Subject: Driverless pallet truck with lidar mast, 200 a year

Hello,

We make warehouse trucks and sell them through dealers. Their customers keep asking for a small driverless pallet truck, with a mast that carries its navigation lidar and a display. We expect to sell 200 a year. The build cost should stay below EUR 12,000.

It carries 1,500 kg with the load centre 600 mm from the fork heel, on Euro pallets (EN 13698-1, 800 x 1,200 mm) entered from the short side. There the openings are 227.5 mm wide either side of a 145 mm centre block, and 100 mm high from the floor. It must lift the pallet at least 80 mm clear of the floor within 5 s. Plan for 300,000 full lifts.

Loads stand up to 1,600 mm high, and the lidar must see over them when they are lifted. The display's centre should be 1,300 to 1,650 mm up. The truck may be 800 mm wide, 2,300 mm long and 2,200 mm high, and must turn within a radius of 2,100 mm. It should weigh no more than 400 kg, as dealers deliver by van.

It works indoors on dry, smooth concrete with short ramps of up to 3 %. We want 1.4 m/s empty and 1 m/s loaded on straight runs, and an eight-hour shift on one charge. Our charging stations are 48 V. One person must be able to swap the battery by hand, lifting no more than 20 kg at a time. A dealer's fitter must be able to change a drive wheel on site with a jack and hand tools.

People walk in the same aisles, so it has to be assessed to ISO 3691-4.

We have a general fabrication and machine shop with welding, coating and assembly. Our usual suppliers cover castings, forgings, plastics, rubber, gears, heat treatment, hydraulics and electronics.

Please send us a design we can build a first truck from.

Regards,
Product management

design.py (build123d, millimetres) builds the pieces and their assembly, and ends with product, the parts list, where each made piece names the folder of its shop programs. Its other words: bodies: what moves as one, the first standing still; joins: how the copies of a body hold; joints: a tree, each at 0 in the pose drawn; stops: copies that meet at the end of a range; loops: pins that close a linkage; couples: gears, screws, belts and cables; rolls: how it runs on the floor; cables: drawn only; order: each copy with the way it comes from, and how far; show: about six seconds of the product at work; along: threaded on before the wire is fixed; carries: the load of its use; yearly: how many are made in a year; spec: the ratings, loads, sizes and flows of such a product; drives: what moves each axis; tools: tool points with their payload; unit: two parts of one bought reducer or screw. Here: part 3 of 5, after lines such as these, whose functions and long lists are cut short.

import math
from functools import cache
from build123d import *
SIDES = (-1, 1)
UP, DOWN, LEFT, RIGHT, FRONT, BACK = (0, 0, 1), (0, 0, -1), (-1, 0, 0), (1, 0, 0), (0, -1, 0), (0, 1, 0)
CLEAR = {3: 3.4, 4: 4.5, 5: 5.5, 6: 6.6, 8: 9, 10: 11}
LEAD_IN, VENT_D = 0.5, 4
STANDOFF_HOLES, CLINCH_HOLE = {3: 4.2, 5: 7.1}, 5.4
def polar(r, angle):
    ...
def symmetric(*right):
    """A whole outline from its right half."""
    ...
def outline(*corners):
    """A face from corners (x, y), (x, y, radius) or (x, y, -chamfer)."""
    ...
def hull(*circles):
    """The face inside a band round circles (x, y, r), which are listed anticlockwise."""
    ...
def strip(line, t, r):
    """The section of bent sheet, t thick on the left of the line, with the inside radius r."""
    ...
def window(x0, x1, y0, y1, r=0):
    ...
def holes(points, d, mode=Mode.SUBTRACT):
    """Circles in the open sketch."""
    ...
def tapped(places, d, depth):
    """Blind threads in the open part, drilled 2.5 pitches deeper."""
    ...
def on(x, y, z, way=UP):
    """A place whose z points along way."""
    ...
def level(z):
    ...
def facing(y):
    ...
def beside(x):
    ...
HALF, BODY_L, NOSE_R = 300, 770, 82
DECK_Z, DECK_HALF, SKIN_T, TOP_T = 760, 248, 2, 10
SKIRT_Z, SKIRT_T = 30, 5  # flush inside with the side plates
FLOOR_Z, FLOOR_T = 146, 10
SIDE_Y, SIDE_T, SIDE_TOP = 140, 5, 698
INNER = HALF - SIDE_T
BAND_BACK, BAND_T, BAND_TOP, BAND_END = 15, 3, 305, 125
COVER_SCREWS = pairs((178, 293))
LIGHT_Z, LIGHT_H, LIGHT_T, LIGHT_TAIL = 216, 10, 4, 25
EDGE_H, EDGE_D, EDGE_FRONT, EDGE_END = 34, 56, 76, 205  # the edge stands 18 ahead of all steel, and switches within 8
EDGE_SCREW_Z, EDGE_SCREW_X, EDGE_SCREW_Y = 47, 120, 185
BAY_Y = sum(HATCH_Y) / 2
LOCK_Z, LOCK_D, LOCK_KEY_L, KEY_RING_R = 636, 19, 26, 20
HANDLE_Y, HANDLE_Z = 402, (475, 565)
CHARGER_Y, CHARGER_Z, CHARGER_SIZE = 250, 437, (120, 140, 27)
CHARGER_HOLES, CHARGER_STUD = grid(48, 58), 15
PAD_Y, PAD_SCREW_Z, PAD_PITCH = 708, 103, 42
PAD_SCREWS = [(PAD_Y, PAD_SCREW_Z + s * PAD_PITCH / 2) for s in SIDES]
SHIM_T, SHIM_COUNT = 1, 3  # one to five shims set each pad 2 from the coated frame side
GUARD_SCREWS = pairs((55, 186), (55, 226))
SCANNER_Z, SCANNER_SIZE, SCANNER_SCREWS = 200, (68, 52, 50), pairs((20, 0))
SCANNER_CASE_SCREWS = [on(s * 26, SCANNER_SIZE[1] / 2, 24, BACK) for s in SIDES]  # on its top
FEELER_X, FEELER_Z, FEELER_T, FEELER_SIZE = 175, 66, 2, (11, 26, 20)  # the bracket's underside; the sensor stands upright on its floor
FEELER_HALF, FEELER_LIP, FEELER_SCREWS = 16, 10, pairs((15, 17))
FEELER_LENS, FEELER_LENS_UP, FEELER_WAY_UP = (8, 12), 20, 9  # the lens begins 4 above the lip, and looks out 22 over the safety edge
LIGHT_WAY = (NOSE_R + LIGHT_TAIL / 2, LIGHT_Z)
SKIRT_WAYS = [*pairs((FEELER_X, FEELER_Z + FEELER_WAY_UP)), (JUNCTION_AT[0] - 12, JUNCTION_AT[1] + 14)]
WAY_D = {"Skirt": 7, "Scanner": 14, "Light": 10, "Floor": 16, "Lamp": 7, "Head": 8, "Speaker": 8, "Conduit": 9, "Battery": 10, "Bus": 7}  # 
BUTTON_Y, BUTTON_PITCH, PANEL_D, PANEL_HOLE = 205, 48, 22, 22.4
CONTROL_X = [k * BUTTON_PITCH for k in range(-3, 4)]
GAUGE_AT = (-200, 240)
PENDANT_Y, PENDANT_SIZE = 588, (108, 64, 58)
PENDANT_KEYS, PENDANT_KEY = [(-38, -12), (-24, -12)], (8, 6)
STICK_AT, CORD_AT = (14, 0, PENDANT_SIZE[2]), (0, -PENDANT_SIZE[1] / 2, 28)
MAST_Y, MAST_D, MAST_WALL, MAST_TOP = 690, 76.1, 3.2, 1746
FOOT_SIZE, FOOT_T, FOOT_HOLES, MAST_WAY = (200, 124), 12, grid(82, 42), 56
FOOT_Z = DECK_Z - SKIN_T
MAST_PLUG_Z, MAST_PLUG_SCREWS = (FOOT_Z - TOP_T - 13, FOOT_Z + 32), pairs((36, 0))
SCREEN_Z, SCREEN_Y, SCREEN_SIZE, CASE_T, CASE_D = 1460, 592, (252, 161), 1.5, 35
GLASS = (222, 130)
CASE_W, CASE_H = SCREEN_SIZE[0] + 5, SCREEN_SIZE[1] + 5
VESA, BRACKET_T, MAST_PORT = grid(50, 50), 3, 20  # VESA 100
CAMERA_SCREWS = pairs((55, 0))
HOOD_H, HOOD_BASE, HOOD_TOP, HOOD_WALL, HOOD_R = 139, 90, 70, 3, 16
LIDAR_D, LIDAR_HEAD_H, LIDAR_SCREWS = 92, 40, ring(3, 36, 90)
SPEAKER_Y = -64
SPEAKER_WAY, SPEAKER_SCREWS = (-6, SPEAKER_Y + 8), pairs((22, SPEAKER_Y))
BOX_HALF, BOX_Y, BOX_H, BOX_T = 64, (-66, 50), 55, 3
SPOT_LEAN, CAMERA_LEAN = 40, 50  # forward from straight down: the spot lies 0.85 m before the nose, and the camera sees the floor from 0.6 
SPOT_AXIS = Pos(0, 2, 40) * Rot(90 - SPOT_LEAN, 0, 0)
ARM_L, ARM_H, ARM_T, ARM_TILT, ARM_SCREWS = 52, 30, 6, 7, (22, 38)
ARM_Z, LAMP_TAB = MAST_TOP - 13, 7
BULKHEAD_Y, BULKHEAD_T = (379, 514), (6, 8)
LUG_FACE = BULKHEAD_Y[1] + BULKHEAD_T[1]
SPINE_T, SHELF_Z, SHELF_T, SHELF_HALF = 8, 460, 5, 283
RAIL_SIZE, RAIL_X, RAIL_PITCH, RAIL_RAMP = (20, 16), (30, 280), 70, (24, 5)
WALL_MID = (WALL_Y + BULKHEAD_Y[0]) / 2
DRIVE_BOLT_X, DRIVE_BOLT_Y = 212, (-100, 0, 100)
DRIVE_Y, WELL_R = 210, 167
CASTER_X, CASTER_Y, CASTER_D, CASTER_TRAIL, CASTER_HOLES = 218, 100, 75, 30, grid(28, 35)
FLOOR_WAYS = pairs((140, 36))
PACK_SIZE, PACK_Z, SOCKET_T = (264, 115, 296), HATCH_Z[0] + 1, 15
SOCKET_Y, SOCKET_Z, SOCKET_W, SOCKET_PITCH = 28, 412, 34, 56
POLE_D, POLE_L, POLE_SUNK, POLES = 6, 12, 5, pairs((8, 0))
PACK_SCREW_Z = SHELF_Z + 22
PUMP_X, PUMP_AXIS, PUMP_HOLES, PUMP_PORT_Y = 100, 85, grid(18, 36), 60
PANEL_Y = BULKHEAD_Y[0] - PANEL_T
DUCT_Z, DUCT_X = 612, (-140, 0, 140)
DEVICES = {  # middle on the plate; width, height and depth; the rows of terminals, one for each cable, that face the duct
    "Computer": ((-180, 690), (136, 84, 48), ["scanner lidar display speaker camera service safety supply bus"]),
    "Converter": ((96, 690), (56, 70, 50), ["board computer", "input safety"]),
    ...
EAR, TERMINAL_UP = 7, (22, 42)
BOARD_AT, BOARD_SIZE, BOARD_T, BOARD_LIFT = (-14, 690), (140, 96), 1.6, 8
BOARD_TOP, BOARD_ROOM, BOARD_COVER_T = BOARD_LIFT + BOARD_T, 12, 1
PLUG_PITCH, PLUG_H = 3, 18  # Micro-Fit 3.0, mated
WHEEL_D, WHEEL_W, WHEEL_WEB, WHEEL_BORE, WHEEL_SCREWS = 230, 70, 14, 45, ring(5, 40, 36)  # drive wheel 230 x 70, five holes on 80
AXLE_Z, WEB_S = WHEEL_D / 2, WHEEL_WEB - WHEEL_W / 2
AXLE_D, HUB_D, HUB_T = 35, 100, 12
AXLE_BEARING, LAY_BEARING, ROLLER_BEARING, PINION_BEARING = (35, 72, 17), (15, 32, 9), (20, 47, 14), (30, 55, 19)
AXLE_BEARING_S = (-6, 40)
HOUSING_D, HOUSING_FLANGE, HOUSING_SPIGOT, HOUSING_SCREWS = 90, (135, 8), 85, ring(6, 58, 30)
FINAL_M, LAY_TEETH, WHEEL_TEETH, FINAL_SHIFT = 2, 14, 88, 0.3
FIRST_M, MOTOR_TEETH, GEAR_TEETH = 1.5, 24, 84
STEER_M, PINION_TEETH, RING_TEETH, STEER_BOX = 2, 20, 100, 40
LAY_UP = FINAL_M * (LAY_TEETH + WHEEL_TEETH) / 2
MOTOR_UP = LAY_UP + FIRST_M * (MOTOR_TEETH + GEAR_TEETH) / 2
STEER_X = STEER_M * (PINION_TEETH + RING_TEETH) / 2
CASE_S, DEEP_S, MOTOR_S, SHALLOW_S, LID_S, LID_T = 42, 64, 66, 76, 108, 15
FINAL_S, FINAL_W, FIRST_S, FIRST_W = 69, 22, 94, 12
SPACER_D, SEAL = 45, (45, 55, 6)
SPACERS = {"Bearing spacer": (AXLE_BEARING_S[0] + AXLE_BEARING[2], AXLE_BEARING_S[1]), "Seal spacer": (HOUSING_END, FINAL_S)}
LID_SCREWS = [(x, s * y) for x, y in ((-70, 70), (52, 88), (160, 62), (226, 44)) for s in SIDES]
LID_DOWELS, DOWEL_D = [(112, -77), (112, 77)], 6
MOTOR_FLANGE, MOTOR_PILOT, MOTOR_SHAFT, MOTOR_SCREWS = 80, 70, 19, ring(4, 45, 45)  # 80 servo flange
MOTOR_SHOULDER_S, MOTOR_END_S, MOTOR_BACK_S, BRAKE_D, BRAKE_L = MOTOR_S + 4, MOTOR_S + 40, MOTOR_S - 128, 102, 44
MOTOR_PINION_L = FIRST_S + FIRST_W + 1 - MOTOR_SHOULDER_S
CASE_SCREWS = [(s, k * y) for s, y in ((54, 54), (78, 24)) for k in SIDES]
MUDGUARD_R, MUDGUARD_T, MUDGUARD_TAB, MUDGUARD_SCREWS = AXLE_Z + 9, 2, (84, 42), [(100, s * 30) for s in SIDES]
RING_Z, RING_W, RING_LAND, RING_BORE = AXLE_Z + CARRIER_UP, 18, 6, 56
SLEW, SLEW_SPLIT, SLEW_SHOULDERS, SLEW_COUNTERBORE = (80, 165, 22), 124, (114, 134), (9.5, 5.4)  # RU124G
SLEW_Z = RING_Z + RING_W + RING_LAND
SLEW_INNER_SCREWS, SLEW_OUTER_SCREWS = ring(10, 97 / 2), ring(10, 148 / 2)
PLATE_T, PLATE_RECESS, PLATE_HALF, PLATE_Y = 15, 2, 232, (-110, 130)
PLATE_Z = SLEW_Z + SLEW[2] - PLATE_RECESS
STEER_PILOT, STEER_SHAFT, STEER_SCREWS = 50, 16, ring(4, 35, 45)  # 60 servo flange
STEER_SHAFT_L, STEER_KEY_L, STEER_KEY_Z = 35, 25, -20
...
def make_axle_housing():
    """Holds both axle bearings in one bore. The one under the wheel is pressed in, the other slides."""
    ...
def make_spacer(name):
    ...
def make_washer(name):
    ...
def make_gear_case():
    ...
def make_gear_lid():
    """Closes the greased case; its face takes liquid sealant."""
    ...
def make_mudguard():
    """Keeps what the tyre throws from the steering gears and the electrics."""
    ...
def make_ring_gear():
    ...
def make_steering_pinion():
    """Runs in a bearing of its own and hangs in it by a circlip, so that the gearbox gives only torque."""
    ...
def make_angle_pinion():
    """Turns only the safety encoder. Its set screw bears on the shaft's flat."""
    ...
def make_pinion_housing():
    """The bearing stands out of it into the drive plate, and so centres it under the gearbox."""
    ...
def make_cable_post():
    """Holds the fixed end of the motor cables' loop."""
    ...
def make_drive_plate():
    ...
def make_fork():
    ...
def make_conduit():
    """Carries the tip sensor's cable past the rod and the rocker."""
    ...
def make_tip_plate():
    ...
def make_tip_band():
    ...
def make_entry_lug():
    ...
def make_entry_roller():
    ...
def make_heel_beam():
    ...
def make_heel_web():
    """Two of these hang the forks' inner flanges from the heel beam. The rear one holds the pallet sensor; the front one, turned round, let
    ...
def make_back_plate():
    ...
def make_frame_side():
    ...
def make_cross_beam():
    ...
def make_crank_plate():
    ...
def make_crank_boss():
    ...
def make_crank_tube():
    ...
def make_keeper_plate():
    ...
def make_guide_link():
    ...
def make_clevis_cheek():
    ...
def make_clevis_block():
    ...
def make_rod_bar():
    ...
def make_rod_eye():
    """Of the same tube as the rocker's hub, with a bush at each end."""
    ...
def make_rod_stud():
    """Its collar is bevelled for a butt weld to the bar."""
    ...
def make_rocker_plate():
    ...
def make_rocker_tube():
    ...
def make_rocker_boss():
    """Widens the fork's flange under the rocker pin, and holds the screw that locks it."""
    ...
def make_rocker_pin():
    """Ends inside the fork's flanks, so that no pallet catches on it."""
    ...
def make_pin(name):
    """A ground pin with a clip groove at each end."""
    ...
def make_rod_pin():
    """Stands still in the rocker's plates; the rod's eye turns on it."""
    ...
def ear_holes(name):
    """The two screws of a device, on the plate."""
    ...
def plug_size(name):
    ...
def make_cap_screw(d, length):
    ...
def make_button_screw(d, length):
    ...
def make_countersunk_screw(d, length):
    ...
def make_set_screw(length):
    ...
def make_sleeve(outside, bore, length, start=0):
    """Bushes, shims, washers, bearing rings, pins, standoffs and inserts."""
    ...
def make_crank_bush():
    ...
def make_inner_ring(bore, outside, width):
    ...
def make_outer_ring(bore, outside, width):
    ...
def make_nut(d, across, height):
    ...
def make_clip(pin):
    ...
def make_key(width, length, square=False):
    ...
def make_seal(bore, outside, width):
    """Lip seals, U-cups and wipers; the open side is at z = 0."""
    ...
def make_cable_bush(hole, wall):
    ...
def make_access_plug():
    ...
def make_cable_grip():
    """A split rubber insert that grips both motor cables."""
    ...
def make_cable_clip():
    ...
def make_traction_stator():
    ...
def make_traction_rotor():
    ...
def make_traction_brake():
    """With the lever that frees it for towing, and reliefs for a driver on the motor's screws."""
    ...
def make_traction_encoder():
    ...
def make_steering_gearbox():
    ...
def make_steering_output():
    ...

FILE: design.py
def make_steering_stator():
    with BuildPart() as stator:
        with BuildSketch(level(88)):
            add(outline(*((x, y, -8) for x, y in symmetric((30, -30), (30, 30)))))
        extrude(amount=78)
        with BuildSketch(facing(30)):
            holes([(0, 145)], 16, Mode.ADD)
        extrude(amount=-14)
        with BuildSketch(Plane.XZ):
            add(outline((0, 88), (6.05, 88), (6.05, 96), (17, 96), (17, 158), (4.05, 158), (4.05, 166), (0, 166)))
        revolve(mode=Mode.SUBTRACT)
    return stator.part


def make_steering_rotor():
    with BuildPart() as rotor:
        with BuildSketch(Plane.XZ):
            add(outline((0, 44.5), (6, 44.5), (6, 96.5), (16.5, 96.5), (16.5, 157.5), (4, 157.5), (4, 178), (0, 178)))
        revolve()
    return rotor.part


def make_steering_encoder():
    with BuildPart() as encoder:
        with BuildSketch(Plane.XZ):
            add(outline((4.05, 166), (27, 166), (27, 190, 4), (0, 190), (0, 179), (4.05, 179)))
        revolve()
    return encoder.part


def make_angle_encoder():
    """With its plug on top."""
    (d, height), (pilot, depth), r = ANGLE_CASE, ANGLE_PILOT, ANGLE_SHAFT[0] / 2 + 0.05
    with BuildPart() as case:
        with BuildSketch(Plane.XZ):
            add(outline((r, -depth), (pilot / 2 - 0.02, -depth, -LEAD_IN), (pilot / 2 - 0.02, 0), (d / 2, 0), (d / 2, height, 3), (8, height), (8, height + 30, 2), (0, height + 30),
                        (0, 30), (12.5, 30), (12.5, 10), (r, 10)))
        revolve()
        tapped([on(x, y, 0, DOWN) for x, y in ANGLE_SCREWS], 4, 8)
    return case.part


def make_angle_encoder_shaft():
    (d, length), start = ANGLE_SHAFT, -ANGLE_PILOT[1]
    with BuildPart() as shaft:
        with BuildSketch(Plane.XZ):
            add(outline((0, start - length), (d / 2 - 0.01, start - length, -LEAD_IN), (d / 2 - 0.01, 10.1), (12, 10.1), (12, 29.9), (0, 29.9)))
        revolve()
        with BuildSketch(level(start - length)):
            add(window(ANGLE_FLAT, d, -d, d))
        extrude(amount=length - 2, mode=Mode.SUBTRACT)
    return shaft.part


def make_slewing_inner():
    with BuildPart() as inner:
        add(make_sleeve(SLEW_SPLIT, SLEW[0], SLEW[2]))
        with Locations(*((x, y, SLEW[2]) for x, y in SLEW_INNER_SCREWS)):
            CounterBoreHole(CLEAR[5] / 2, SLEW_COUNTERBORE[0] / 2, SLEW_COUNTERBORE[1], SLEW[2])
    return inner.part


def make_slewing_outer():
    with BuildPart() as outer:
        add(make_sleeve(SLEW[1], SLEW_SPLIT + 0.1, SLEW[2]))
        with Locations(*(on(x, y, 0, DOWN) for x, y in SLEW_OUTER_SCREWS)):
            CounterBoreHole(CLEAR[5] / 2, SLEW_COUNTERBORE[0] / 2, SLEW_COUNTERBORE[1], SLEW[2])
    return outer.part


def make_wheel_core():
    rim, half = WHEEL_D / 2 - 20, WHEEL_W / 2
    with BuildPart() as core:
        with BuildSketch(Plane.XZ):
            add(outline((WHEEL_BORE / 2, -half, -1), (rim, -half), (rim, half), (rim - 8, half), (rim - 11, WEB_S, 8), (WHEEL_BORE / 2, WEB_S, -1)))
        revolve()
        with Locations(*((x, y, WEB_S) for x, y in WHEEL_SCREWS)):
            Hole(CLEAR[10] / 2, WHEEL_WEB)
    return core.part


@cache
def make_tyre(outside, bore, width):
    with BuildPart() as tyre:
        with BuildSketch(Plane.XZ):
            add(outline((bore / 2, -width / 2), (outside / 2, -width / 2, 5), (outside / 2, width / 2, 5), (bore / 2, width / 2)))
        revolve()
    return tyre.part


@cache
def make_roller_core():
    half, seat, floor = ROLLER_W / 2, (ROLLER_BEARING[1] - PRESS_FIT) / 2, ROLLER_W / 2 - ROLLER_BEARING[2]
    with BuildPart() as roller:
        with BuildSketch(Plane.XZ):
            add(outline((ROLLER_CORE / 2, -half), (ROLLER_CORE / 2, half), (seat, half, -LEAD_IN), (seat, floor), (seat - 3, floor), (seat - 3, -floor), (seat, -floor),
                        (seat, -half, -LEAD_IN)))
        revolve()
    return roller.part


@cache
def make_caster_plate():
    with BuildPart() as plate:
        with BuildSketch(level(FLOOR_Z - FLOOR_T)):
            RectangleRounded(76, 90, 8)
            holes(CASTER_HOLES, CLEAR[8])
        extrude(amount=-5)
        with BuildSketch(level(FLOOR_Z - FLOOR_T - 5)):
            Circle(30)
        extrude(amount=-8)
    return plate.part


@cache
def make_caster_fork():
    """The swivel with its swing arm and spring."""
    top, axle = FLOOR_Z - FLOOR_T - 13, (CASTER_TRAIL, CASTER_D / 2)
    with BuildPart() as fork:
        with BuildSketch(level(top)):
            Circle(30)
            holes([(0, CASTER_TRAIL - 6)], 30, Mode.ADD)
        extrude(amount=-8)
        for s in SIDES:
            with BuildSketch(beside(s * 18.5)):
                add(outline((-21, top - 4), (8, top - 4), (-4, 50, 8), (-24, 50, 8)))
                add(hull((-14, 60, 11), (*axle, 12), (CASTER_TRAIL - 6, 74, 10)))
            extrude(amount=2, both=True)
        with BuildSketch(Plane.YZ):
            holes([axle], 12, Mode.ADD)
            add(window(CASTER_TRAIL - 20, CASTER_TRAIL + 4, 78, 82))
        extrude(amount=18, both=True)
        with BuildSketch(Plane.XZ.offset(6 - CASTER_TRAIL)):
            add(outline((0, 82), *((13 if k % 2 else 9.5, 82 + (top - 90) * k / 12) for k in range(13)), (0, top - 8)))
        revolve(axis=Axis((0, CASTER_TRAIL - 6, 0), UP))
    return fork.part


def make_power_pack():
    """Manifold with its lowering valve, the motor on one side and the tank on the other."""
    with BuildPart() as pack:
        with BuildSketch(Plane.YZ):
            add(window(-50, 50, 0, PUMP_AXIS + 50, 4))
        extrude(amount=30, both=True)
        with BuildSketch(level(PUMP_AXIS)):
            add(outline((-175, 0), (-175, 49, 15), (-30, 49), (30, 45), (160, 45, 8), (160, 0)))
        revolve(axis=Axis((0, 0, PUMP_AXIS), RIGHT))
        with BuildSketch(level(PUMP_AXIS + 40)):
            holes([(0, -15), (-120, 0)], 34, Mode.ADD)
        extrude(amount=50)
        with BuildSketch(facing(50)):
            with Locations((0, PUMP_AXIS)):
                RegularPolygon(11, 6)
        extrude(amount=50 - PUMP_PORT_Y)
        with Locations(on(0, PUMP_PORT_Y, PUMP_AXIS, BACK)):
            Hole(PORT[0] / 2, ELBOW_STUD + 3)
        tapped([on(x, y, 0, DOWN) for x, y in PUMP_HOLES], 6, 16)
    return pack.part

def make_elbow():
    with BuildPart() as elbow:
        with BuildSketch(level(2)):
            RectangleRounded(17, 17, 2)
        extrude(amount=ELBOW_REACH + 6)
        with BuildSketch(level(2)):
            Circle(PORT[0] / 2)
        extrude(amount=-2 - ELBOW_STUD)
        with BuildSketch(Plane.XZ):
            holes([(0, ELBOW_REACH)], HOSE_THREAD[0], Mode.ADD)
        extrude(amount=-ELBOW_TAIL)
        with Locations((0, 0, ELBOW_REACH + 2)):
            Hole(FITTING_BORE / 2, ELBOW_REACH + 2 + ELBOW_STUD)
        with Locations(on(0, ELBOW_TAIL, ELBOW_REACH, BACK)):
            Hole(FITTING_BORE / 2, ELBOW_TAIL)
    return elbow.part


def make_hose_end():
    """The swivel nut, and the ferrule that is crimped on the hose."""
    across_flats, length, depth = HOSE_NUT
    with BuildPart() as end:
        with BuildSketch():
            RegularPolygon(across_flats / 2, 6, major_radius=False)
        extrude(amount=length)
        add(make_sleeve(HOSE_D + 4, 0, HOSE_END_L))
        with Locations(on(0, 0, 0, DOWN)):
            CounterBoreHole(FITTING_BORE / 2, HOSE_THREAD[0] / 2, depth, HOSE_END_L)
    return end.part


def make_burst_valve():
    """Screws into the cylinder's port before the elbow. Its plate shuts if the hose fails"""
    with BuildPart() as valve:
        add(make_sleeve(PORT[0], FITTING_BORE, BURST_L, -BURST_L))
    return valve.part


# ---------------------------------------------------------------- bought units: electrics and fittings
@cache
def make_battery():
    """Its grooves flare where they meet the rails. It has a lipped grip low down to draw it out, and a sunk handle to carry it."""
    (length, width, height), groove = PACK_SIZE, RAIL_SIZE[0] / 2 + 0.5
    with BuildPart() as pack:
        with BuildSketch(Plane.YZ):
            add(window(-width / 2, width / 2, 0, height, 5))
        extrude(amount=length)
        with BuildSketch(), Locations(*((0, s * RAIL_PITCH / 2) for s in SIDES)):
            add(outline((0, -groove - 3), (20, -groove), (length, -groove), (length, groove), (20, groove), (0, groove + 3)))
        extrude(amount=FLOOR_Z + RAIL_SIZE[1] - PACK_Z, mode=Mode.SUBTRACT)
        with BuildSketch(Plane.XZ):
            add(outline((length, 25), (length, 53), (length - 5, 53), (length - 5, 70, 4), (length - 28, 70, 8), (length - 28, 25, 8)))
        extrude(amount=42, both=True, mode=Mode.SUBTRACT)
        with BuildSketch(Plane.YZ.offset(length / 2)):
            add(window(-45, 45, height - 45, height + 15, 15))
            add(window(-10, 10, height - 14, height, 5), mode=Mode.SUBTRACT)
        extrude(amount=55, both=True, mode=Mode.SUBTRACT)
        with BuildSketch(beside(length)):
            add(window(-16, 16, height - 30, PACK_SCREW_Z - PACK_Z + 10, 6))
            holes([(0, PACK_SCREW_Z - PACK_Z)], CLEAR[5])
        extrude(amount=3)
        with Locations(*(on(0, SOCKET_Y + y, SOCKET_Z - PACK_Z, LEFT) for y, _ in POLES)):
            Hole(POLE_D / 2, POLE_L)
    return pack.part


@cache
def make_battery_socket():
    """The truck's half has the sleeves, sunk where no finger or tool bridges them."""
    with BuildPart() as socket:
        with BuildSketch():
            RectangleRounded(SOCKET_W, SOCKET_PITCH + 18, 4)
        extrude(amount=SOCKET_T)
        with Locations(*((0, s * SOCKET_PITCH / 2, SOCKET_T) for s in SIDES)):
            CounterBoreHole(CLEAR[5] / 2, 5, SOCKET_T - 6, SOCKET_T)
        with Locations(*((x, y, SOCKET_T) for x, y in POLES)):
            CounterSinkHole(POLE_D / 2 + 1, POLE_D / 2 + 2, POLE_L + 1, 90)
    return socket.part


def make_mast_connector():
    """With its plug, which stands in the mast's foot."""
    with BuildPart() as connector:
        add(make_sleeve(MAST_WAY - 4, 0, MAST_PLUG_Z[1] - MAST_PLUG_Z[0], MAST_PLUG_Z[0]))
        with BuildSketch(level(FOOT_Z - TOP_T)):
            RectangleRounded(86, 64, 8)
            holes(MAST_PLUG_SCREWS, CLEAR[4])
        extrude(amount=-3)
    return connector.part


def make_device(name):
    """A cased unit on a foot with two ears, with its terminals toward the cable duct. The packs' studs are under the battery fuses."""
    (x, z), (w, h, depth), rows = DEVICES[name]
    ears, toward = [(p[0] - x, p[1] - z) for p in ear_holes(name)], math.copysign(1, DUCT_Z - z)
    with BuildPart() as device:
        with BuildSketch():
            add(hull(*((*ear, EAR) for ear in ears)))
            holes(ears, CLEAR[4])
        extrude(amount=3)
        with BuildSketch():
            RectangleRounded(w, h, 3)
        extrude(amount=depth)
        if name in ("Computer", "Converter", "Traction drive", "Steering drive"):
            with BuildSketch(level(depth)), GridLocations(8, 0, w // 8 - 1, 1):
                Rectangle(4, h)
            extrude(amount=-4, mode=Mode.SUBTRACT)
        for up in TERMINAL_UP[:len(rows)]:
            with BuildSketch(level(up)), Locations(*((0, s * h / 2) for s in (SIDES if name == "Battery fuses" else [toward]))):
                Rectangle(w - 4, 6)
            extrude(amount=6, both=True)
    return device.part


def make_board_plug(name):
    """The header with its plug in it, and the latch at the board's edge."""
    length, width = plug_size(name)
    with BuildPart() as plug:
        with BuildSketch():
            Rectangle(length, width)
        extrude(amount=PLUG_H)
        with BuildSketch(level(6)), Locations((0, -width / 2)):
            Rectangle(4, 4)
        extrude(amount=PLUG_H - 6)
    return plug.part


@cache
def make_board_spacer():
    with BuildPart() as spacer:
        with BuildSketch():
            RegularPolygon(2.75, 6, major_radius=False)
        extrude(amount=BOARD_ROOM)
        add(make_sleeve(3, 0, 6, -6))
        tapped([Pos(0, 0, BOARD_ROOM)], 3, 7)
    return spacer.part


def panel_barrel():
    """The M22 x 1 barrel of a panel device, added to the open part."""
    add(make_sleeve(PANEL_D, 0, 30, -30))


def bezel():
    revolve(Plane.XZ * outline((0, 0), (13.5, 0), (13.5, 5, 2.5), (9.5, 5), (9.5, 4), (0, 4)))


@cache
def make_push_button():
    with BuildPart() as button:
        panel_barrel()
        bezel()
    return button.part


def make_selector():
    with BuildPart() as selector:
        panel_barrel()
        bezel()
        with BuildSketch(level(4)):
            SlotOverall(18, 12, rotation=90)
        extrude(amount=18)
    return selector.part


def key_shape(length):
    """A key that stands in its lock, added to the open part."""
    with BuildSketch(Plane.XZ) as key:
        add(window(-4, 4, 3, length - 10))
        holes([(0, length - 10)], 20, Mode.ADD)
        holes([(0, length - 6)], 5)
    extrude(key.sketch, 1, both=True)


def make_key_switch():
    with BuildPart() as switch:
        panel_barrel()
        bezel()
        key_shape(36)
    return switch.part


def make_panel_socket(height):
    """With its cap or plug."""
    with BuildPart() as socket:
        panel_barrel()
        revolve(Plane.XZ * outline((0, 0), (15, 0), (15, 4, 1), (11, 4), (11, height, 2), (0, height)))
    return socket.part


def make_gauge():
    with BuildPart() as gauge:
        panel_barrel()
        with BuildSketch():
            add(window(-24, 24, -24, 105, 5))
        extrude(amount=5)
        revolve(Plane.XZ * outline((0, 5), (18, 5), (16, 14, 4), (0, 14)))
    return gauge.part


@cache
def make_stop_body():
    with BuildPart() as body:
        panel_barrel()
        revolve(Plane.XZ * outline((0, 0), (25, 0), (25, 2), (15, 3), (15, 13), (0, 13)))
    return body.part


@cache
def make_stop_head():
    with BuildPart() as head:
        with BuildSketch(Plane.XZ):
            add(outline((0, 13), (12, 13), (13, 23), (19, 26), (19, 35, 4), (0, 37)))
        revolve()
    return head.part


def make_pendant():
    w, d, h = PENDANT_SIZE
    with BuildPart() as pendant:
        with BuildSketch(level(6)):
            RectangleRounded(w, d, 6)
        extrude(amount=h - 6)
        fillet(pendant.edges().group_by(Axis.Z)[-1], 3)
        with BuildSketch(level(h)):
            holes(PENDANT_KEYS, PENDANT_KEY[0], Mode.ADD)
        extrude(amount=PENDANT_KEY[1])
        with Locations(STICK_AT):
            Hole(PANEL_D / 2, 32)
        with Locations(on(*CORD_AT, FRONT)):
            Hole(6, 10)
    return pendant.part


def make_pendant_foot():
    w, d, h = PENDANT_SIZE
    with BuildPart() as foot:
        with BuildSketch():
            RectangleRounded(w - 2, d - 2, 6)
        extrude(amount=6)
    return foot.part


def make_joystick():
    with BuildPart() as stick:
        panel_barrel()
        with BuildSketch(Plane.XZ):
            add(outline((0, 0), (25, 0), (25, 6, 2), (21, 8), (21, 16, 3), (16, 19), (16, 27, 3), (10, 31), (10, 38), (16, 48, 10), (17, 82, 12), (0, 82)))
        revolve()
    return stick.part


@cache
def make_cam_lock():
    with BuildPart() as lock:
        with BuildSketch(Plane.XZ):
            add(outline((0, -28), (4, -28), (4, -20), (LOCK_D / 2, -20), (LOCK_D / 2, 0), (12, 0), (12, 5, 2.5), (0, 5)))
        revolve()
        key_shape(LOCK_KEY_L)
    return lock.part


def make_key_ring():
    with BuildPart() as loop:
        Torus(KEY_RING_R, 2.2)
    return loop.part


@cache
def make_lock_cam():
    face = -SKIN_T - SIDE_T
    with BuildPart() as cam:
        with BuildSketch(Plane.YZ):
            add(outline((-9, -26), (18, -26), (18, face - 3), (32, face - 3), (32, face), (15, face), (15, -20), (-9, -20)))
        extrude(amount=9, both=True)
        Hole(4, 30)
    return cam.part


@cache
def make_door_handle():
    half = (HANDLE_Z[1] - HANDLE_Z[0]) / 2
    with BuildPart() as handle:
        with BuildSketch(Plane.YZ):
            add(outline(*symmetric((half + 8, 0), (half + 8, 22, 8))))
            add(outline(*symmetric((half - 8, 0), (half - 8, 15, 4))), mode=Mode.SUBTRACT)
        extrude(amount=7, both=True)
        tapped([on(0, s * half, 0, DOWN) for s in SIDES], 5, 12)
    return handle.part


def make_charging_block():
    w, h, t = CHARGER_SIZE
    with BuildPart() as block:
        with BuildSketch():
            RectangleRounded(w, h, 4)
        extrude(amount=t)
        with Locations(*((x, y, t) for x, y in CHARGER_HOLES)):
            CounterBoreHole(CLEAR[5] / 2, 5, t - 8, t)
        with Locations(*((0, s * CHARGER_STUD, t) for s in SIDES)):
            Hole(3, t)
    return block.part


@cache
def make_charging_contact():
    with BuildPart() as contact:
        with BuildSketch(), Locations((0, 10)):
            RectangleRounded(CHARGER_SIZE[0] - 16, 30, 3)
        extrude(amount=2)
        with BuildSketch():
            Circle(3)
        extrude(amount=-CHARGER_SIZE[2] - 8)
    return contact.part


def make_safety_edge():
    with BuildPart() as edge:
        with BuildSketch(level(SKIRT_Z)):
            add(outline(*symmetric((HALF + EDGE_D, -EDGE_FRONT, NOSE_R + EDGE_D), (HALF + EDGE_D, EDGE_END))))
            add(outline(*symmetric((HALF, 0, NOSE_R), (HALF, EDGE_END))), mode=Mode.SUBTRACT)
        extrude(amount=EDGE_H)
        inside = lambda p: abs(p.X) < HALF + 1 and p.Y > -1 and math.hypot(max(abs(p.X) - HALF + NOSE_R, 0), max(NOSE_R - p.Y, 0)) < NOSE_R + 1
        fillet([e for e in edge.edges().filter_by(Plane.XY) if not inside(e.position_at(0.5)) and e.center().Y < EDGE_END - 1], 14)
        tapped([*(on(s * EDGE_SCREW_X, 0, EDGE_SCREW_Z, BACK) for s in SIDES), *(on(s * HALF, EDGE_SCREW_Y, EDGE_SCREW_Z, (-s, 0, 0)) for s in SIDES)], 6, 12)
    return edge.part


@cache
def make_light_strip():
    r = NOSE_R + SKIN_T
    with BuildPart() as light:
        with BuildSketch():
            add(strip([(-1, -r - LIGHT_T), (r + LIGHT_T, -r - LIGHT_T), (r + LIGHT_T, LIGHT_TAIL)], LIGHT_T, r))
        extrude(amount=LIGHT_H / 2, both=True)
    return light.part


def make_scanner():
    with BuildPart() as scanner:
        with BuildSketch():
            RectangleRounded(*SCANNER_SIZE[:2], 4)
        extrude(amount=SCANNER_SIZE[2])
        tapped([on(x, y, 0, DOWN) for x, y in SCANNER_SCREWS], 4, 8)
        tapped(SCANNER_CASE_SCREWS, 4, 10)
    return scanner.part


def make_scanner_window():
    with BuildPart() as dome:
        with BuildSketch(Plane.XZ):
            add(outline((0, 0), (24, 0), (21, -40, 4), (0, -40)))
        revolve()
    return dome.part


def make_pane(w, h, t):
    with BuildPart() as pane:
        with BuildSketch():
            RectangleRounded(w, h, 1)
        extrude(amount=t)
    return pane.part


@cache
def make_feeler_bracket():
    """Its lip guards the sensor's foot, below the lens."""
    (x, z), reach = FEELER_SCREWS[1], FEELER_SIZE[2] + 4 * FEELER_T
    with BuildPart() as bracket:
        with BuildSketch(Plane.YZ):
            add(strip([(FEELER_LIP, reach), (0, reach), (0, 0), (z, 0)], FEELER_T, 1))
        extrude(amount=FEELER_HALF, both=True)
        with BuildSketch():
            add(window(-x - 6, x + 6, z - 6, z + 6, 3))
        extrude(amount=FEELER_T)
        with BuildSketch():
            holes(FEELER_SCREWS, CLEAR[4], Mode.ADD)
            holes([(0, FEELER_WAY_UP)], WAY_D["Skirt"], Mode.ADD)
        extrude(amount=FEELER_T, mode=Mode.SUBTRACT)
    return bracket.part


@cache
def make_feeler():
    w, h, depth = FEELER_SIZE
    with BuildPart() as sensor:
        with BuildSketch(level(2 * FEELER_T)):
            add(window(-w / 2, w / 2, FEELER_T, FEELER_T + h, 1))
        extrude(amount=depth)
        with BuildSketch(level(2 * FEELER_T + depth)), Locations((0, FEELER_LENS_UP)):
            RectangleRounded(*FEELER_LENS, 2)
        extrude(amount=-0.5, mode=Mode.SUBTRACT)
    return sensor.part


def make_nose_block(size):
    w, h, t = size
    with BuildPart() as block:
        with BuildSketch():
            RectangleRounded(w, h, 2)
        extrude(amount=t)
        with Locations(*((x, y, t) for x, y in block_screws((0, 0)))):
            Hole(CLEAR[4] / 2, t)
            if t > 6:
                Hole(4.2, t - 6)
    return block.part


def make_display():
    front = CASE_D + 0.5
    with BuildPart() as display:
        with BuildSketch():
            RectangleRounded(SCREEN_SIZE[0] - 14, SCREEN_SIZE[1] - 22, 8)
        extrude(amount=front - 10)
        with BuildSketch(level(front)):
            RectangleRounded(*SCREEN_SIZE, 3)
        extrude(amount=-10)
        with Locations((0, 0, front - 1)):
            add(make_pane(*GLASS, 1), mode=Mode.SUBTRACT)
        tapped([on(x, y, 0, DOWN) for x, y in VESA], 4, 9)
    return display.part


def make_mast_camera():
    """Looks down on the way ahead from a notch in its underside. Its top lies on z = 0."""
    foot, look = Vector(22, -28), Vector(polar(1, -90 - CAMERA_LEAN))
    top = foot + Vector(polar(18, 180 - CAMERA_LEAN))
    with BuildPart() as camera:
        with BuildSketch(facing(-14)):
            add(outline(*symmetric((96, 0), (82, -28, 6))))
        extrude(amount=-40)
        with Locations(*(on(x, 0, -28, DOWN) for x, _ in CAMERA_SCREWS)):
            CounterBoreHole(CLEAR[4] / 2, 4.2, 21, 28)
        with BuildSketch(Plane.YZ):
            add(outline((foot.X, foot.Y), (top.X, top.Y), (-12, -28)))
        extrude(amount=46, both=True, mode=Mode.SUBTRACT)
        with Locations(*(on(x, (foot.X + top.X) / 2, (foot.Y + top.Y) / 2, (0, look.X, look.Y)) for x in (-25, 0, 25))):
            Hole(6, 2)
    return camera.part


def make_pallet_camera():
    with BuildPart() as camera:
        with BuildSketch():
            SlotOverall(132, 26)
            holes(PALLET_CAMERA_SCREWS, CLEAR[5])
        extrude(amount=6)
        with BuildSketch():
            SlotOverall(98, 26)
        extrude(amount=26)
    return camera.part


def make_lidar():
    top = HOOD_H + LIDAR_HEAD_H
    with BuildPart() as lidar:
        with BuildSketch(Plane.XZ):
            add(outline((0, 0), (44, 0), (44, HOOD_H - 4), (35, HOOD_H - 2), (35, HOOD_H + 2), (LIDAR_D / 2, top - 10), (LIDAR_D / 2, top - 4, 3), (0, top)))
        revolve()
        tapped([on(x, y, 0, DOWN) for x, y in LIDAR_SCREWS], 4, 8)
    return lidar.part


def make_speaker():
    with BuildPart() as speaker:
        with BuildSketch(), Locations((0, SPEAKER_Y)):
            RectangleRounded(64, 20, 3)
        extrude(amount=62)
        with Locations(on(0, SPEAKER_Y - 10, 34, FRONT)):
            Hole(24, 2)
        tapped([on(x, y, 0, DOWN) for x, y in SPEAKER_SCREWS], 4, 8)
    return speaker.part


@cache
def make_side_lamp():
    with BuildPart() as lamp:
        for x, w, h in ((ARM_L + 4, 26, 22), (ARM_L + 16, 46, 38), (ARM_L + 66, 48, 42), (ARM_L + 82, 34, 20)):
            with BuildSketch(beside(x)):
                RectangleRounded(h, w, 0.4 * h)
        loft(ruled=True)
        with BuildSketch(level(-ARM_T / 2)):
            add(window(ARM_SCREWS[0] - 8, ARM_L + 12, -8, 8, 3))
            holes([(x, 0) for x in ARM_SCREWS], CLEAR[5])
        extrude(amount=-LAMP_TAB)
    return lamp.part


def make_spot_lamp():
    """On an M8 stud with a swivel, which is clamped when the lamp has been aimed"""
    with BuildPart() as lamp:
        with BuildSketch(Plane.XZ):
            add(outline((0, -14), (4, -14), (4, 0), (9, 0), (9, 26), (0, 26)))
        revolve()
        add(SPOT_AXIS * revolve(Plane.XZ * outline((0, -18), (22, -18, 8), (31, 6), (0, 6)), mode=Mode.PRIVATE))
    return lamp.part


def make_spot_lens():
    with BuildPart() as lens:
        with BuildSketch(Plane.XZ):
            add(outline((0, 6), (32, 6), (39, 20, 2), (28, 27, 20), (0, 30)))
        revolve()
    return lens.part


# ---------------------------------------------------------------- places
def across(x, y, z):
    """A place with its z along the truck's x, its x toward the forks and its y up."""
    return on(x, y, z, RIGHT)


def outward(side, x, y, z):
    return on(side * x, y, z, (side, 0, 0)) * Rot(0, 0, 90 - 90 * side)


def on_axle(s, up=0, turn=0):
    """A place in the drive unit, with its z toward the gear case and its x up."""
    return Plane((-s, DRIVE_Y, AXLE_Z + up), x_dir=UP, z_dir=LEFT).location * Rot(0, 0, turn)


def in_seat(d, key, middle):
    return Pos(d / 2 - KEYS[key][1], 0, middle)


def spread(place, points, z=0):
    return [place * Pos(x, y, z) for x, y in points]


def clip_places(name):
    d, grip = PIN_GRIPS[name]
    return [at * Pos(0, 0, z) for at in PINS[name] for z in (-grip / 2 - END_PLAY - CLIPS[d][2], grip / 2 + END_PLAY)]


FLIP = Rot(180, 0, 0)
DRIVE = Pos(0, DRIVE_Y, 0)
LAY, ROTOR = on_axle(0, LAY_UP, 180 / LAY_TEETH), on_axle(0, MOTOR_UP, 180 / MOTOR_TEETH)
MOTOR = on_axle(0, MOTOR_UP)
GEARMOTOR = DRIVE * Pos(STEER_X, 0, PLATE_Z + PLATE_T)
PINION = GEARMOTOR * Rot(0, 0, 180 / PINION_TEETH)
PINION_AXIS = DRIVE * Pos(STEER_X, 0, 0) * Rot(0, 0, 180 / PINION_TEETH)
ANGLE_ENCODER = DRIVE * Pos(*ANGLE_AT, PLATE_Z + PLATE_T) * Rot(0, 0, ANGLE_TURN)
ANGLE_PINION = DRIVE * Pos(*ANGLE_AT, ANGLE_PINION_Z) * Rot(0, 0, ANGLE_TURN + 180 / PINION_TEETH)
POST = DRIVE * Pos(0, LOOP_R, PLATE_Z + PLATE_T)
CASTERS = [Pos(s * CASTER_X, CASTER_Y, 0) for s in SIDES]
PADS = [outward(-s, -INNER, PAD_Y, PAD_SCREW_Z) for s in SIDES]
CYLINDER = Pos(0, CYLINDER_Y, CYLINDER_Z)
GLAND = CYLINDER * Pos(0, 0, BASE_TOP + BARREL_L)
ELBOW = CYLINDER * on(0, -BARREL_D / 2, PORT_Z, FRONT)
LUG_OFF, RAM_LUG_X = (LUG_GAP + LUG_T) / 2, (RAM_D + 2 + LUG_T) / 2
CRANKS = [across(s * FORK_X, PIVOT_Y, CRANK_Z) for s in SIDES]
LINKS = [across(s * LINK_X, PIVOT_Y, LINK_Z) for s in SIDES]
ROCKERS = [across(s * FORK_X, ROCKER_Y, ROCKER_Z) for s in SIDES]
ROLLERS = [at * Pos(*ROLLER_AT) for at in ROCKERS]
RODS = [across(s * FORK_X, *ROD_START) * Rot(0, 0, ROD_RISE) for s in SIDES]
ROD_BAR_START = ROD_SPAN - ROD_COPE - ROD_L
ENTRIES = [across(s * FORK_X, TIP_Y + ENTRY_Y, ENTRY_Z) for s in SIDES]
CABLE_CLIPS = [*(on(x, FORK_Y, HEEL_CLIP_Z, FRONT) for x in HEEL_LEADS),
               *(on(x, y, CLIP_Z, way) for y, way in ((BACK_Y, FRONT), (LUG_FACE, BACK)) for x in LEADS.values())]
HEEL_SENSOR = on(HEEL_SENSOR_AT[0], WEB_Y[1], HEEL_SENSOR_AT[1], BACK)
TIP_SENSORS = [on(s * FORK_X, TIP_Y + TIP_L, TIP_SENSOR_Z, BACK) for s in SIDES]
FAR_EYE = Pos(-LINK_REACH, STROKE / 2)
PINS = {
    "Lug pin": [*(at * FAR_EYE for at in CRANKS + LINKS), *LINKS],
    "Clevis pin": RODS,
    "Cylinder pin": [across(0, CYLINDER_Y, z) for z in (CYLINDER_Z, RAM_PIN_Z)],
    "Roller axle": ROLLERS,
    "Entry pin": ENTRIES,
}
CHASSIS_LUGS = [*(across(s * FORK_X + k * LUG_OFF, HINGE_Y, HINGE_Z) for s in SIDES for k in SIDES),
                *(across(x, HINGE_Y, LINK_HINGE_Z) for x in (-LINK_X - LUG_OFF, -LINK_X + LUG_OFF, LINK_X + LUG_OFF))]
SWITCH_LUG = across(LINK_X - LUG_OFF, HINGE_Y, LINK_HINGE_Z)
CYLINDER_LUGS = [across(s * RAM_LUG_X, CYLINDER_Y, CYLINDER_Z) for s in SIDES]
CHEEKS = [at * Pos(0, 0, s * (CLEVIS_GAP + LUG_T) / 2) * FLIP for at in RODS for s in SIDES]
BOSSES = [at * Pos(0, 0, s * BOSS_X) * FLIP for at in ROCKERS for s in SIDES]
KEEPERS = [across(s * (FRAME_FACE + KEEPER[2] / 2), PIVOT_Y, CRANK_Z) for s in SIDES]
ON_PIN, ON_CLEVIS_PIN, IN_DIMPLE, IN_ROCKER_DIMPLE = (
    on(0, (d - PIN_PLAY) / 2 + 8 - sunk, 0, BACK) for d, sunk in ((PIN_D, 0), (CLEVIS_PIN_D, 0), (PIN_D, DIMPLE_DEPTH), (ROCKER_PIN_D, DIMPLE_DEPTH)))
RAM_LUGS = [across(s * RAM_LUG_X, CYLINDER_Y, RAM_PIN_Z) * Rot(0, 0, -90) for s in SIDES]
FRAME_LUGS = [across(s * (LINK_X - LUG_OFF), PIVOT_Y, LINK_Z) * Rot(0, 0, 180) for s in SIDES]
ROCKER_PLATES = [at * Pos(0, 0, s * ROCKER_PLATE_X) for at in ROCKERS for s in SIDES]
ROLLER_RINGS = [at * Pos(0, 0, z) for at in ROLLERS for z in (-ROLLER_W / 2, ROLLER_W / 2 - ROLLER_BEARING[2])]
HALF_TURNS = [Rot(0, 0, 180), Rot(0, 0, 0)]  # left, right
BAY = Pos(0, BAY_Y, 0)
SOCKETS = [BAY * turn * across(SPINE_T / 2, SOCKET_Y, SOCKET_Z) for turn in HALF_TURNS]
PUMP = BAY * Pos(PUMP_X, 0, SHELF_Z + SHELF_T)
ELBOWS = [ELBOW, PUMP * on(0, PUMP_PORT_Y, PUMP_AXIS, BACK)]  # the cylinder's points up, the pack's down
HOSE_ENDS = [at * on(0, HOSE_START - HOSE_END_L, ELBOW_REACH, BACK) for at in ELBOWS]
PANEL = on(0, PANEL_Y, 0, FRONT)
BOARD = PANEL * Pos(*BOARD_AT, BOARD_TOP)
LOCKS = [outward(s, HALF + SKIN_T, BAY_Y, LOCK_Z) for s in SIDES]
CHARGER = outward(-1, HALF, CHARGER_Y, CHARGER_Z)
NOSE, LOWER_FACE = on(0, 0, 0, FRONT), on(0, -SKIN_T, 0, FRONT)
FEELERS = [NOSE * Pos(s * FEELER_X, FEELER_Z) for s in SIDES]
CONTROLS = [Pos(x, BUTTON_Y, DECK_Z) for x in CONTROL_X]
GAUGE = Pos(*GAUGE_AT, DECK_Z)
PENDANT = Pos(0, PENDANT_Y, DECK_Z)
MAST = Pos(0, MAST_Y, 0)
DISPLAY = on(0, SCREEN_Y + CASE_D, SCREEN_Z, FRONT)
CAMERA = Pos(0, SCREEN_Y + CASE_D / 2 + 2, SCREEN_Z - CASE_H / 2)
BOX_FACE = on(0, MAST_Y + BOX_Y[0], MAST_TOP - BOX_H, FRONT)
LAMPS = [on(s * BOX_HALF, MAST_Y, ARM_Z, FRONT) * Rot(0, 0, 90 - s * (90 + ARM_TILT)) for s in SIDES]
PALLET_CAMERA = on(0, BACK_Y, PALLET_CAMERA_Z, FRONT)

if __name__ == "__main__":
    lug, rail, wall, peg, door = make_lug(), make_battery_rail(), make_drive_wall(), make_door_peg(), make_battery_door()
    cylinder_lug, frame_lug, frame_side, fork = make_cylinder_lug(), make_frame_lug(), make_frame_side(), make_fork()
    tip_plate, tip_band, entry_lug, entry_roller = make_tip_plate(), make_tip_band(), make_entry_lug(), make_entry_roller()
    crank_plate, crank_bush, link, keeper, arm = make_crank_plate(), make_crank_bush(), make_guide_link(), make_keeper_plate(), make_lamp_arm()
    rod_bar, rod_eye, rod_stud, rod_pin = make_rod_bar(), make_rod_eye(), make_rod_stud(), make_rod_pin()
    cheek, block, boss, rocker_pin, web = make_clevis_cheek(), make_clevis_block(), make_rocker_boss(), make_rocker_pin(), make_heel_web()
    rocker_plate, rocker_tube, pad, shim, conduit = make_rocker_plate(), make_rocker_tube(), make_guide_pad(), make_guide_shim(), make_conduit()
    crank_boss, eye_bush, elbow, hose_end = make_crank_boss(), make_sleeve(PIN_D + 3, PIN_D, EYE_BUSH_L, -EYE_BUSH_L / 2), make_elbow(), make_hose_end()
    pin = {name: make_pin(name) for name in PINS}
    assembly = Compound(children=[
        # chassis
        Pos(0, 0, 0) * make_floor_plate(),  # Floor plate-1
        Pos(0, 0, 0) * make_skirt(),  # Skirt-1
        Pos(0, 0, 0) * make_nose_band(),  # Nose band-1
        Pos(0, BULKHEAD_Y[0], 0) * make_front_bulkhead(),  # Front bulkhead-1
        Pos(0, BULKHEAD_Y[1], 0) * make_rear_bulkhead(),  # Rear bulkhead-1
        Pos(0, 0, 0) * make_spine(),  # Spine-1
        Pos(0, 0, 0) * make_shelf(),  # Shelf-1
        Pos(-HALF, 0, 0) * make_side_plate(-1),  # Left side plate-1
        Pos(INNER, 0, 0) * make_side_plate(1),  # Right side plate-1
        Pos(0, BODY_L, 0) * make_rear_panel(),  # Rear panel-1
        Pos(0, MAST_Y, DECK_Z - SKIN_T) * make_top_plate(),  # Top plate-1
        *[Pos(0, WALL_MID, 0) * turn * wall for turn in HALF_TURNS],  # Drive wall
        *[BAY * turn * Pos(RAIL_X[0], s * RAIL_PITCH / 2, FLOOR_Z) * rail for turn in HALF_TURNS for s in SIDES],  # Battery rail
        *[at * lug for at in CHASSIS_LUGS],  # Lug
        SWITCH_LUG * make_switch_lug(),  # Switch lug-1
        on(0, LUG_FACE, sum(CYLINDER_FOOT_Z) / 2, BACK) * make_cylinder_foot(),  # Cylinder foot-1
        *[at * cylinder_lug for at in CYLINDER_LUGS],  # Cylinder lug
        *[outward(s, HALF, y, z) * make_access_plug() for s in SIDES for y, z in ACCESS_HOLES],  # Access plug

        *[at * make_sleeve(STANDOFF_HOLES[5], 5, BAND_BACK + BAND_T) for at in spread(NOSE, GUARD_SCREWS + COVER_SCREWS, -BAND_BACK - BAND_T)],  # Cover standoff
        *[at * Pos(0, 0, k * SHIM_T) * shim for at in PADS for k in range(SHIM_COUNT)],  # Guide shim
        *[at * Pos(0, 0, SHIM_COUNT * SHIM_T) * pad for at in PADS],  # Guide pad
        *[outward(s, HALF, y, z) * make_cap_screw(8, 16) for s in SIDES for y, z in PAD_SCREWS],  # Guide pad screw, thread lock
        *[on(x, SKIRT_T, z, BACK) * make_cable_bush(WAY_D["Skirt"], SKIRT_T) for x, z in SKIRT_WAYS],  # Skirt grommet
        *[Pos(x, y, FLOOR_Z) * make_cable_bush(WAY_D["Floor"], FLOOR_T) for x, y in FLOOR_WAYS],  # Floor grommet
        *[on(s * (HALF - BAND_BACK), *LIGHT_WAY, (s, 0, 0)) * make_cable_bush(WAY_D["Light"], BAND_T) for s in SIDES],  # Light grommet
        *[on(0, y, SCANNER_Z, BACK) * make_cable_bush(WAY_D["Scanner"], SKIN_T) for y in (BAND_BACK + BAND_T, 0)],  # Scanner grommet
        MAST * make_mast_connector(),  # Mast connector-1
        *[at * FLIP * make_cap_screw(4, 12) for at in spread(MAST, MAST_PLUG_SCREWS, FOOT_Z - TOP_T - 3)],  # Mast connector screw
        # casters
        *[at * make_caster_plate() for at in CASTERS],  # Caster plate
        *[at * make_caster_fork() for at in CASTERS],  # Sprung caster fork
        *[at * across(0, CASTER_TRAIL, CASTER_D / 2) * make_tyre(CASTER_D, 12.1, 30) for at in CASTERS],  # Caster wheel
        *[at * Pos(x, y, FLOOR_Z - FLOOR_T - 5) * FLIP * make_cap_screw(8, 16) for at in CASTERS for x, y in CASTER_HOLES],  # Caster screw, thread lock
        # drive unit: traction
        on_axle(0) * make_gear_case(),  # Gear case-1
        on_axle(LID_S) * make_gear_lid(),  # Gear lid-1
        on_axle(0) * make_axle_housing(),  # Axle housing-1
        *[at * FLIP * make_cap_screw(8, 20) for at in spread(on_axle(CASE_S - HOUSING_FLANGE[1]), HOUSING_SCREWS)],  # Housing screw, thread lock
        on_axle(0) * make_mudguard(),  # Mudguard-1
        *[at * FLIP * make_button_screw(5, 10) for at in spread(on_axle(CASE_S - MUDGUARD_T), MUDGUARD_SCREWS)],  # Mudguard screw, thread lock
        on_axle(0) * make_axle(),  # Axle-1
        on_axle(0) * make_wheel_core(),  # Drive wheel core-1
        on_axle(0) * make_tyre(WHEEL_D, WHEEL_D - 40, WHEEL_W),  # Drive tyre-1
        *[at * FLIP * make_cap_screw(10, 25) for at in spread(on_axle(-WHEEL_W / 2), WHEEL_SCREWS)],  # Wheel screw, thread lock
        on_axle(SPACERS["Bearing spacer"][0]) * make_spacer("Bearing spacer"),  # Bearing spacer-1
        on_axle(SPACERS["Seal spacer"][0]) * make_spacer("Seal spacer"),  # Seal spacer-1
        *[on_axle(s) * make_inner_ring(*AXLE_BEARING) for s in AXLE_BEARING_S],  # Axle bearing inner ring
        *[on_axle(s) * make_outer_ring(*AXLE_BEARING) for s in AXLE_BEARING_S],  # Axle bearing outer ring
        on_axle(DEEP_S) * FLIP * make_seal(*SEAL),  # Axle seal-1
        on_axle(0) * in_seat(AXLE_D, AXLE_KEY, AXLE_KEYSEAT[0]) * make_key(AXLE_KEY, FINAL_W, square=True),  # Wheel gear key-1
        on_axle(FINAL_S) * make_wheel_gear(),  # Wheel gear-1
        on_axle(FINAL_S + FINAL_W) * make_washer("End washer"),  # End washer-1
        on_axle(FINAL_S + FINAL_W + WASHERS["End washer"][2]) * make_cap_screw(10, 25),  # Axle screw, thread lock-1
        LAY * make_lay_shaft(),  # Lay shaft-1
        LAY * Pos(0, 0, FIRST_S) * make_lay_gear(),  # Lay gear-1
        LAY * in_seat(LAY_SEAT, 6, LAY_KEY_S) * make_key(6, FIRST_W),  # Gear key-1
        *[on_axle(s, LAY_UP) * make_inner_ring(*LAY_BEARING) for s in (DEEP_S - LAY_BEARING[2], LID_S)],  # Lay bearing inner ring
        *[on_axle(s, LAY_UP) * make_outer_ring(*LAY_BEARING) for s in (DEEP_S - LAY_BEARING[2], LID_S)],  # Lay bearing outer ring
        MOTOR * make_traction_stator(),  # Traction motor stator-1
        ROTOR * make_traction_rotor(),  # Traction motor rotor-1
        MOTOR * make_traction_brake(),  # Traction brake-1
        MOTOR * make_traction_encoder(),  # Traction encoder-1
        ROTOR * in_seat(MOTOR_SHAFT, 6, MOTOR_KEY_S) * make_key(6, FIRST_W),  # Gear key-2
        ROTOR * Pos(0, 0, MOTOR_SHOULDER_S + MOTOR_PINION_L) * FLIP * make_motor_pinion(),  # Motor pinion-1
        ROTOR * Pos(0, 0, MOTOR_SHOULDER_S + MOTOR_PINION_L) * make_washer("Pinion washer"),  # Pinion washer-1
        ROTOR * Pos(0, 0, MOTOR_SHOULDER_S + MOTOR_PINION_L + WASHERS["Pinion washer"][2]) * make_cap_screw(5, 16),  # Pinion screw, thread lock-1
        *[at * FLIP * make_cap_screw(6, 20) for at in spread(MOTOR, MOTOR_SCREWS, MOTOR_S - 8)],  # Motor screw, thread lock
        *[at * make_sleeve(DOWEL_D, 0, 20) for at in spread(on_axle(LID_S - 10), LID_DOWELS)],  # Lid dowel
        *[at * make_cap_screw(5, 25) for at in spread(on_axle(LID_S + LID_T), LID_SCREWS)],  # Lid screw
        # drive unit: steering
        DRIVE * Pos(0, 0, RING_Z) * make_ring_gear(),  # Ring gear-1
        *[DRIVE * Pos(-s, y, RING_Z + RING_W) * make_countersunk_screw(10, 35) for s, y in CASE_SCREWS],  # Carrier screw, thread lock
        DRIVE * Pos(-PEG_R, 0, RING_Z + 2) * make_sleeve(PEG_D, PEG_D - 4, 32),  # Steering stop-1
        *[at * make_sleeve(PEG_D, PEG_D - 4, 32) for at in spread(DRIVE, STOP_PEGS, PLATE_Z + PLATE_T - 2 - 32)],  # Steering stop
        DRIVE * Pos(0, 0, SLEW_Z) * make_slewing_inner(),  # Slewing bearing inner ring-1
        DRIVE * Pos(0, 0, SLEW_Z) * make_slewing_outer(),  # Slewing bearing outer ring-1
        *[at * make_cap_screw(5, 25) for at in spread(DRIVE, SLEW_INNER_SCREWS, SLEW_Z + SLEW[2] - SLEW_COUNTERBORE[1])],  # Inner ring screw
        *[at * FLIP * make_cap_screw(5, 25) for at in spread(DRIVE, SLEW_OUTER_SCREWS, SLEW_Z + SLEW_COUNTERBORE[1])],  # Outer ring screw
        DRIVE * Pos(0, 0, PLATE_Z) * make_drive_plate(),  # Drive plate-1
        *[Pos(s * DRIVE_BOLT_X, WALL_MID + y, PLATE_Z + PLATE_T) * make_cap_screw(10, 25) for s in SIDES for y in DRIVE_BOLT_Y],  # Drive bolt
        GEARMOTOR * make_steering_gearbox(),  # Steering gearbox-1
        PINION * make_steering_output(),  # Steering gearbox output-1
        GEARMOTOR * make_steering_stator(),  # Steering motor stator-1
        GEARMOTOR * make_steering_rotor(),  # Steering motor rotor-1
        GEARMOTOR * make_steering_encoder(),  # Steering encoder-1
        PINION * in_seat(STEER_SHAFT, 5, STEER_KEY_Z) * make_key(5, STEER_KEY_L),  # Pinion key-1
        PINION_AXIS * Pos(0, 0, PINION_Z) * make_steering_pinion(),  # Steering pinion-1
        PINION_AXIS * Pos(0, 0, PINION_BEARING_Z) * make_inner_ring(*PINION_BEARING),  # Pinion bearing inner ring-1
        PINION_AXIS * Pos(0, 0, PINION_BEARING_Z) * make_outer_ring(*PINION_BEARING),  # Pinion bearing outer ring-1
        PINION_AXIS * Pos(0, 0, PINION_BEARING_Z + PINION_BEARING[2]) * make_clip(PINION_BEARING[0]),  # Pinion clip-1
        GEARMOTOR * Pos(0, 0, -PLATE_T) * make_pinion_housing(),  # Pinion housing-1
        *[at * FLIP * make_cap_screw(5, 40) for at in spread(GEARMOTOR, STEER_SCREWS, -PLATE_T - PINION_HOUSING[1])],  # Gearbox screw
        ANGLE_ENCODER * make_angle_encoder(),  # Steering angle encoder-1
        ANGLE_ENCODER * Rot(0, 0, 180 / PINION_TEETH) * make_angle_encoder_shaft(),  # Steering angle encoder shaft-1
        *[at * FLIP * make_cap_screw(4, 20) for at in spread(ANGLE_ENCODER, ANGLE_SCREWS, -PLATE_T)],  # Angle encoder screw, thread lock
        ANGLE_PINION * make_angle_pinion(),  # Angle pinion-1
        ANGLE_PINION * on(ANGLE_FLAT + 8, 0, ANGLE_SET_UP, RIGHT) * make_set_screw(8),  # Angle set screw, thread lock-1
        POST * make_cable_post(),  # Cable post-1
        *[at * make_cap_screw(6, 12) for at in spread(DRIVE, POST_SCREWS, PLATE_Z + PLATE_T + POST_T)],  # Cable post screw
        *[at * make_cable_grip() for at in (DRIVE * Pos(0, 0, SLEW_Z + 5), POST * on(POST_X, 0, POST_UP, RIGHT) * Rot(0, 0, 90))],  # Cable grip
        # load frame
        Pos(0, BACK_Y, 0) * make_back_plate(),  # Back plate-1
        Pos(0, HEEL_Y - HEEL_BEAM[0] / 2, HEEL_TOP - HEEL_BEAM[1] / 2) * make_heel_beam(),  # Heel beam-1
        *[Pos(0, y, 0) * turn * web for y, turn in zip(WEB_Y, HALF_TURNS)],  # Heel web
        *[Pos(s * (FRAME_HALF + FRAME_T / 2), 0, 0) * frame_side for s in SIDES],  # Frame side
        Pos(0, CYLINDER_Y, BEAM_Z + BEAM_W / 2) * make_cross_beam(),  # Cross beam-1
        Pos(0, CYLINDER_Y, BEAM_Z - LUG_FOOT_T) * make_ram_foot(),  # Ram foot-1
        *[at * lug for at in RAM_LUGS],  # Lug
        *[at * frame_lug for at in FRAME_LUGS],  # Frame lug
        *[Pos(s * FORK_X, FORK_Y, 0) * fork for s in SIDES],  # Fork
        *[at * boss for at in BOSSES],  # Rocker boss
        *[Pos(s * FORK_X, TIP_Y, FORK_TOP) * tip_plate for s in SIDES],  # Tip plate
        *[Pos(s * FORK_X, TIP_Y, 0) * tip_band for s in SIDES],  # Tip band
        *[at * Pos(0, 0, s * (ENTRY_W + 2 + TIP_T) / 2) * entry_lug for at in ENTRIES for s in SIDES],  # Entry lug
        *[at * entry_roller for at in ENTRIES],  # Entry roller
        *[at * make_sleeve(SENSOR_D, 0, 40, -40) for at in TIP_SENSORS],  # Fork tip sensor
        *[at * Pos(0, 0, -TIP_T - 6) * make_nut(SENSOR_D, 18, 6) for at in TIP_SENSORS],  # Sensor nut
        *[on(s * CONDUIT_X, CONDUIT_Y[0], CONDUIT_Z, BACK) * conduit for s in SIDES],  # Conduit
        *[on(s * CONDUIT_X, y, CONDUIT_Z, way) * make_cable_bush(WAY_D["Conduit"], 6) for s in SIDES for y, way in zip(CONDUIT_Y, (FRONT, BACK))],  # Conduit grommet
        *[at * make_cable_clip() for at in CABLE_CLIPS],  # Cable clip
        *[at * Pos(CLIP_TAB, 0, 2) * make_cap_screw(4, 8) for at in CABLE_CLIPS],  # Cable clip screw, thread lock
        PALLET_CAMERA * make_pallet_camera(),  # Pallet camera-1
        *[at * make_cap_screw(5, 12) for at in spread(PALLET_CAMERA, PALLET_CAMERA_SCREWS, 6)],  # Pallet camera screw
        HEEL_SENSOR * make_sleeve(SENSOR_D, 0, 40, -32),  # Pallet sensor-1
        HEEL_SENSOR * make_nut(SENSOR_D, 18, 6),  # Pallet sensor nut-1
        # linkage
        across(0, PIVOT_Y, CRANK_Z) * make_crank_tube(),  # Crank tube-1
        *[at * crank_plate for at in CRANKS],  # Crank plate
        *[at * crank_boss for at in RODS],  # Crank boss
        *[at * Pos(0, 0, z) * make_sleeve(CLEVIS_PIN_D + 3, CLEVIS_PIN_D, CRANK_BOSS_L / 2) for at in RODS for z in (-CRANK_BOSS_L / 2, 0)],  # Clevis bush
        *[outward(s, FRAME_HALF - CRANK_BUSH[3] - END_PLAY, PIVOT_Y, CRANK_Z) * crank_bush for s in SIDES],  # Crank bush
        *[at * link for at in LINKS],  # Guide link
        *[at * make_sleeve(PIN_D + 3, PIN_D, LINK_T, -LINK_T / 2) for at in PINS["Lug pin"]],  # Link bush
        *[at * cheek for at in CHEEKS],  # Clevis cheek
        *[at * across(CLEVIS_SLOT, 0, 0) * block for at in RODS],  # Clevis block
        *[at * across(CLEVIS_L, 0, 0) * make_nut(ROD_THREAD[0], 30, NUT_H) for at in RODS],  # Rod lock nut
        *[at * on(ROD_BAR_START, 0, 0, LEFT) * rod_stud for at in RODS],  # Rod stud
        *[at * across(ROD_BAR_START, 0, 0) * rod_bar for at in RODS],  # Rod bar
        *[at * Pos(ROD_SPAN, 0, 0) * rod_eye for at in RODS],  # Rod eye
        *[at * Pos(ROD_SPAN, 0, s * (ROD_EYE_L - EYE_BUSH_L) / 2) * eye_bush for at in RODS for s in SIDES],  # Rod bush
        *[at * Pos(*ROD_AT) * rod_pin for at in ROCKERS],  # Rod pin
        *[at * rocker_tube for at in ROCKERS],  # Rocker tube
        *[at * rocker_plate for at in ROCKER_PLATES],  # Rocker plate
        *[at * Pos(0, 0, s * (ROCKER_HALF - EYE_BUSH_L / 2)) * make_sleeve(ROCKER_PIN_D + 3, ROCKER_PIN_D, EYE_BUSH_L, -EYE_BUSH_L / 2) for at in ROCKERS for s in SIDES],  # Rocker bush
        *[at * make_roller_core() for at in ROLLERS],  # Load roller core
        *[at * make_tyre(ROLLER_D, ROLLER_CORE, ROLLER_W) for at in ROLLERS],  # Load roller tyre
        *[at * make_inner_ring(*ROLLER_BEARING) for at in ROLLER_RINGS],  # Roller bearing inner ring
        *[at * make_outer_ring(*ROLLER_BEARING) for at in ROLLER_RINGS],  # Roller bearing outer ring
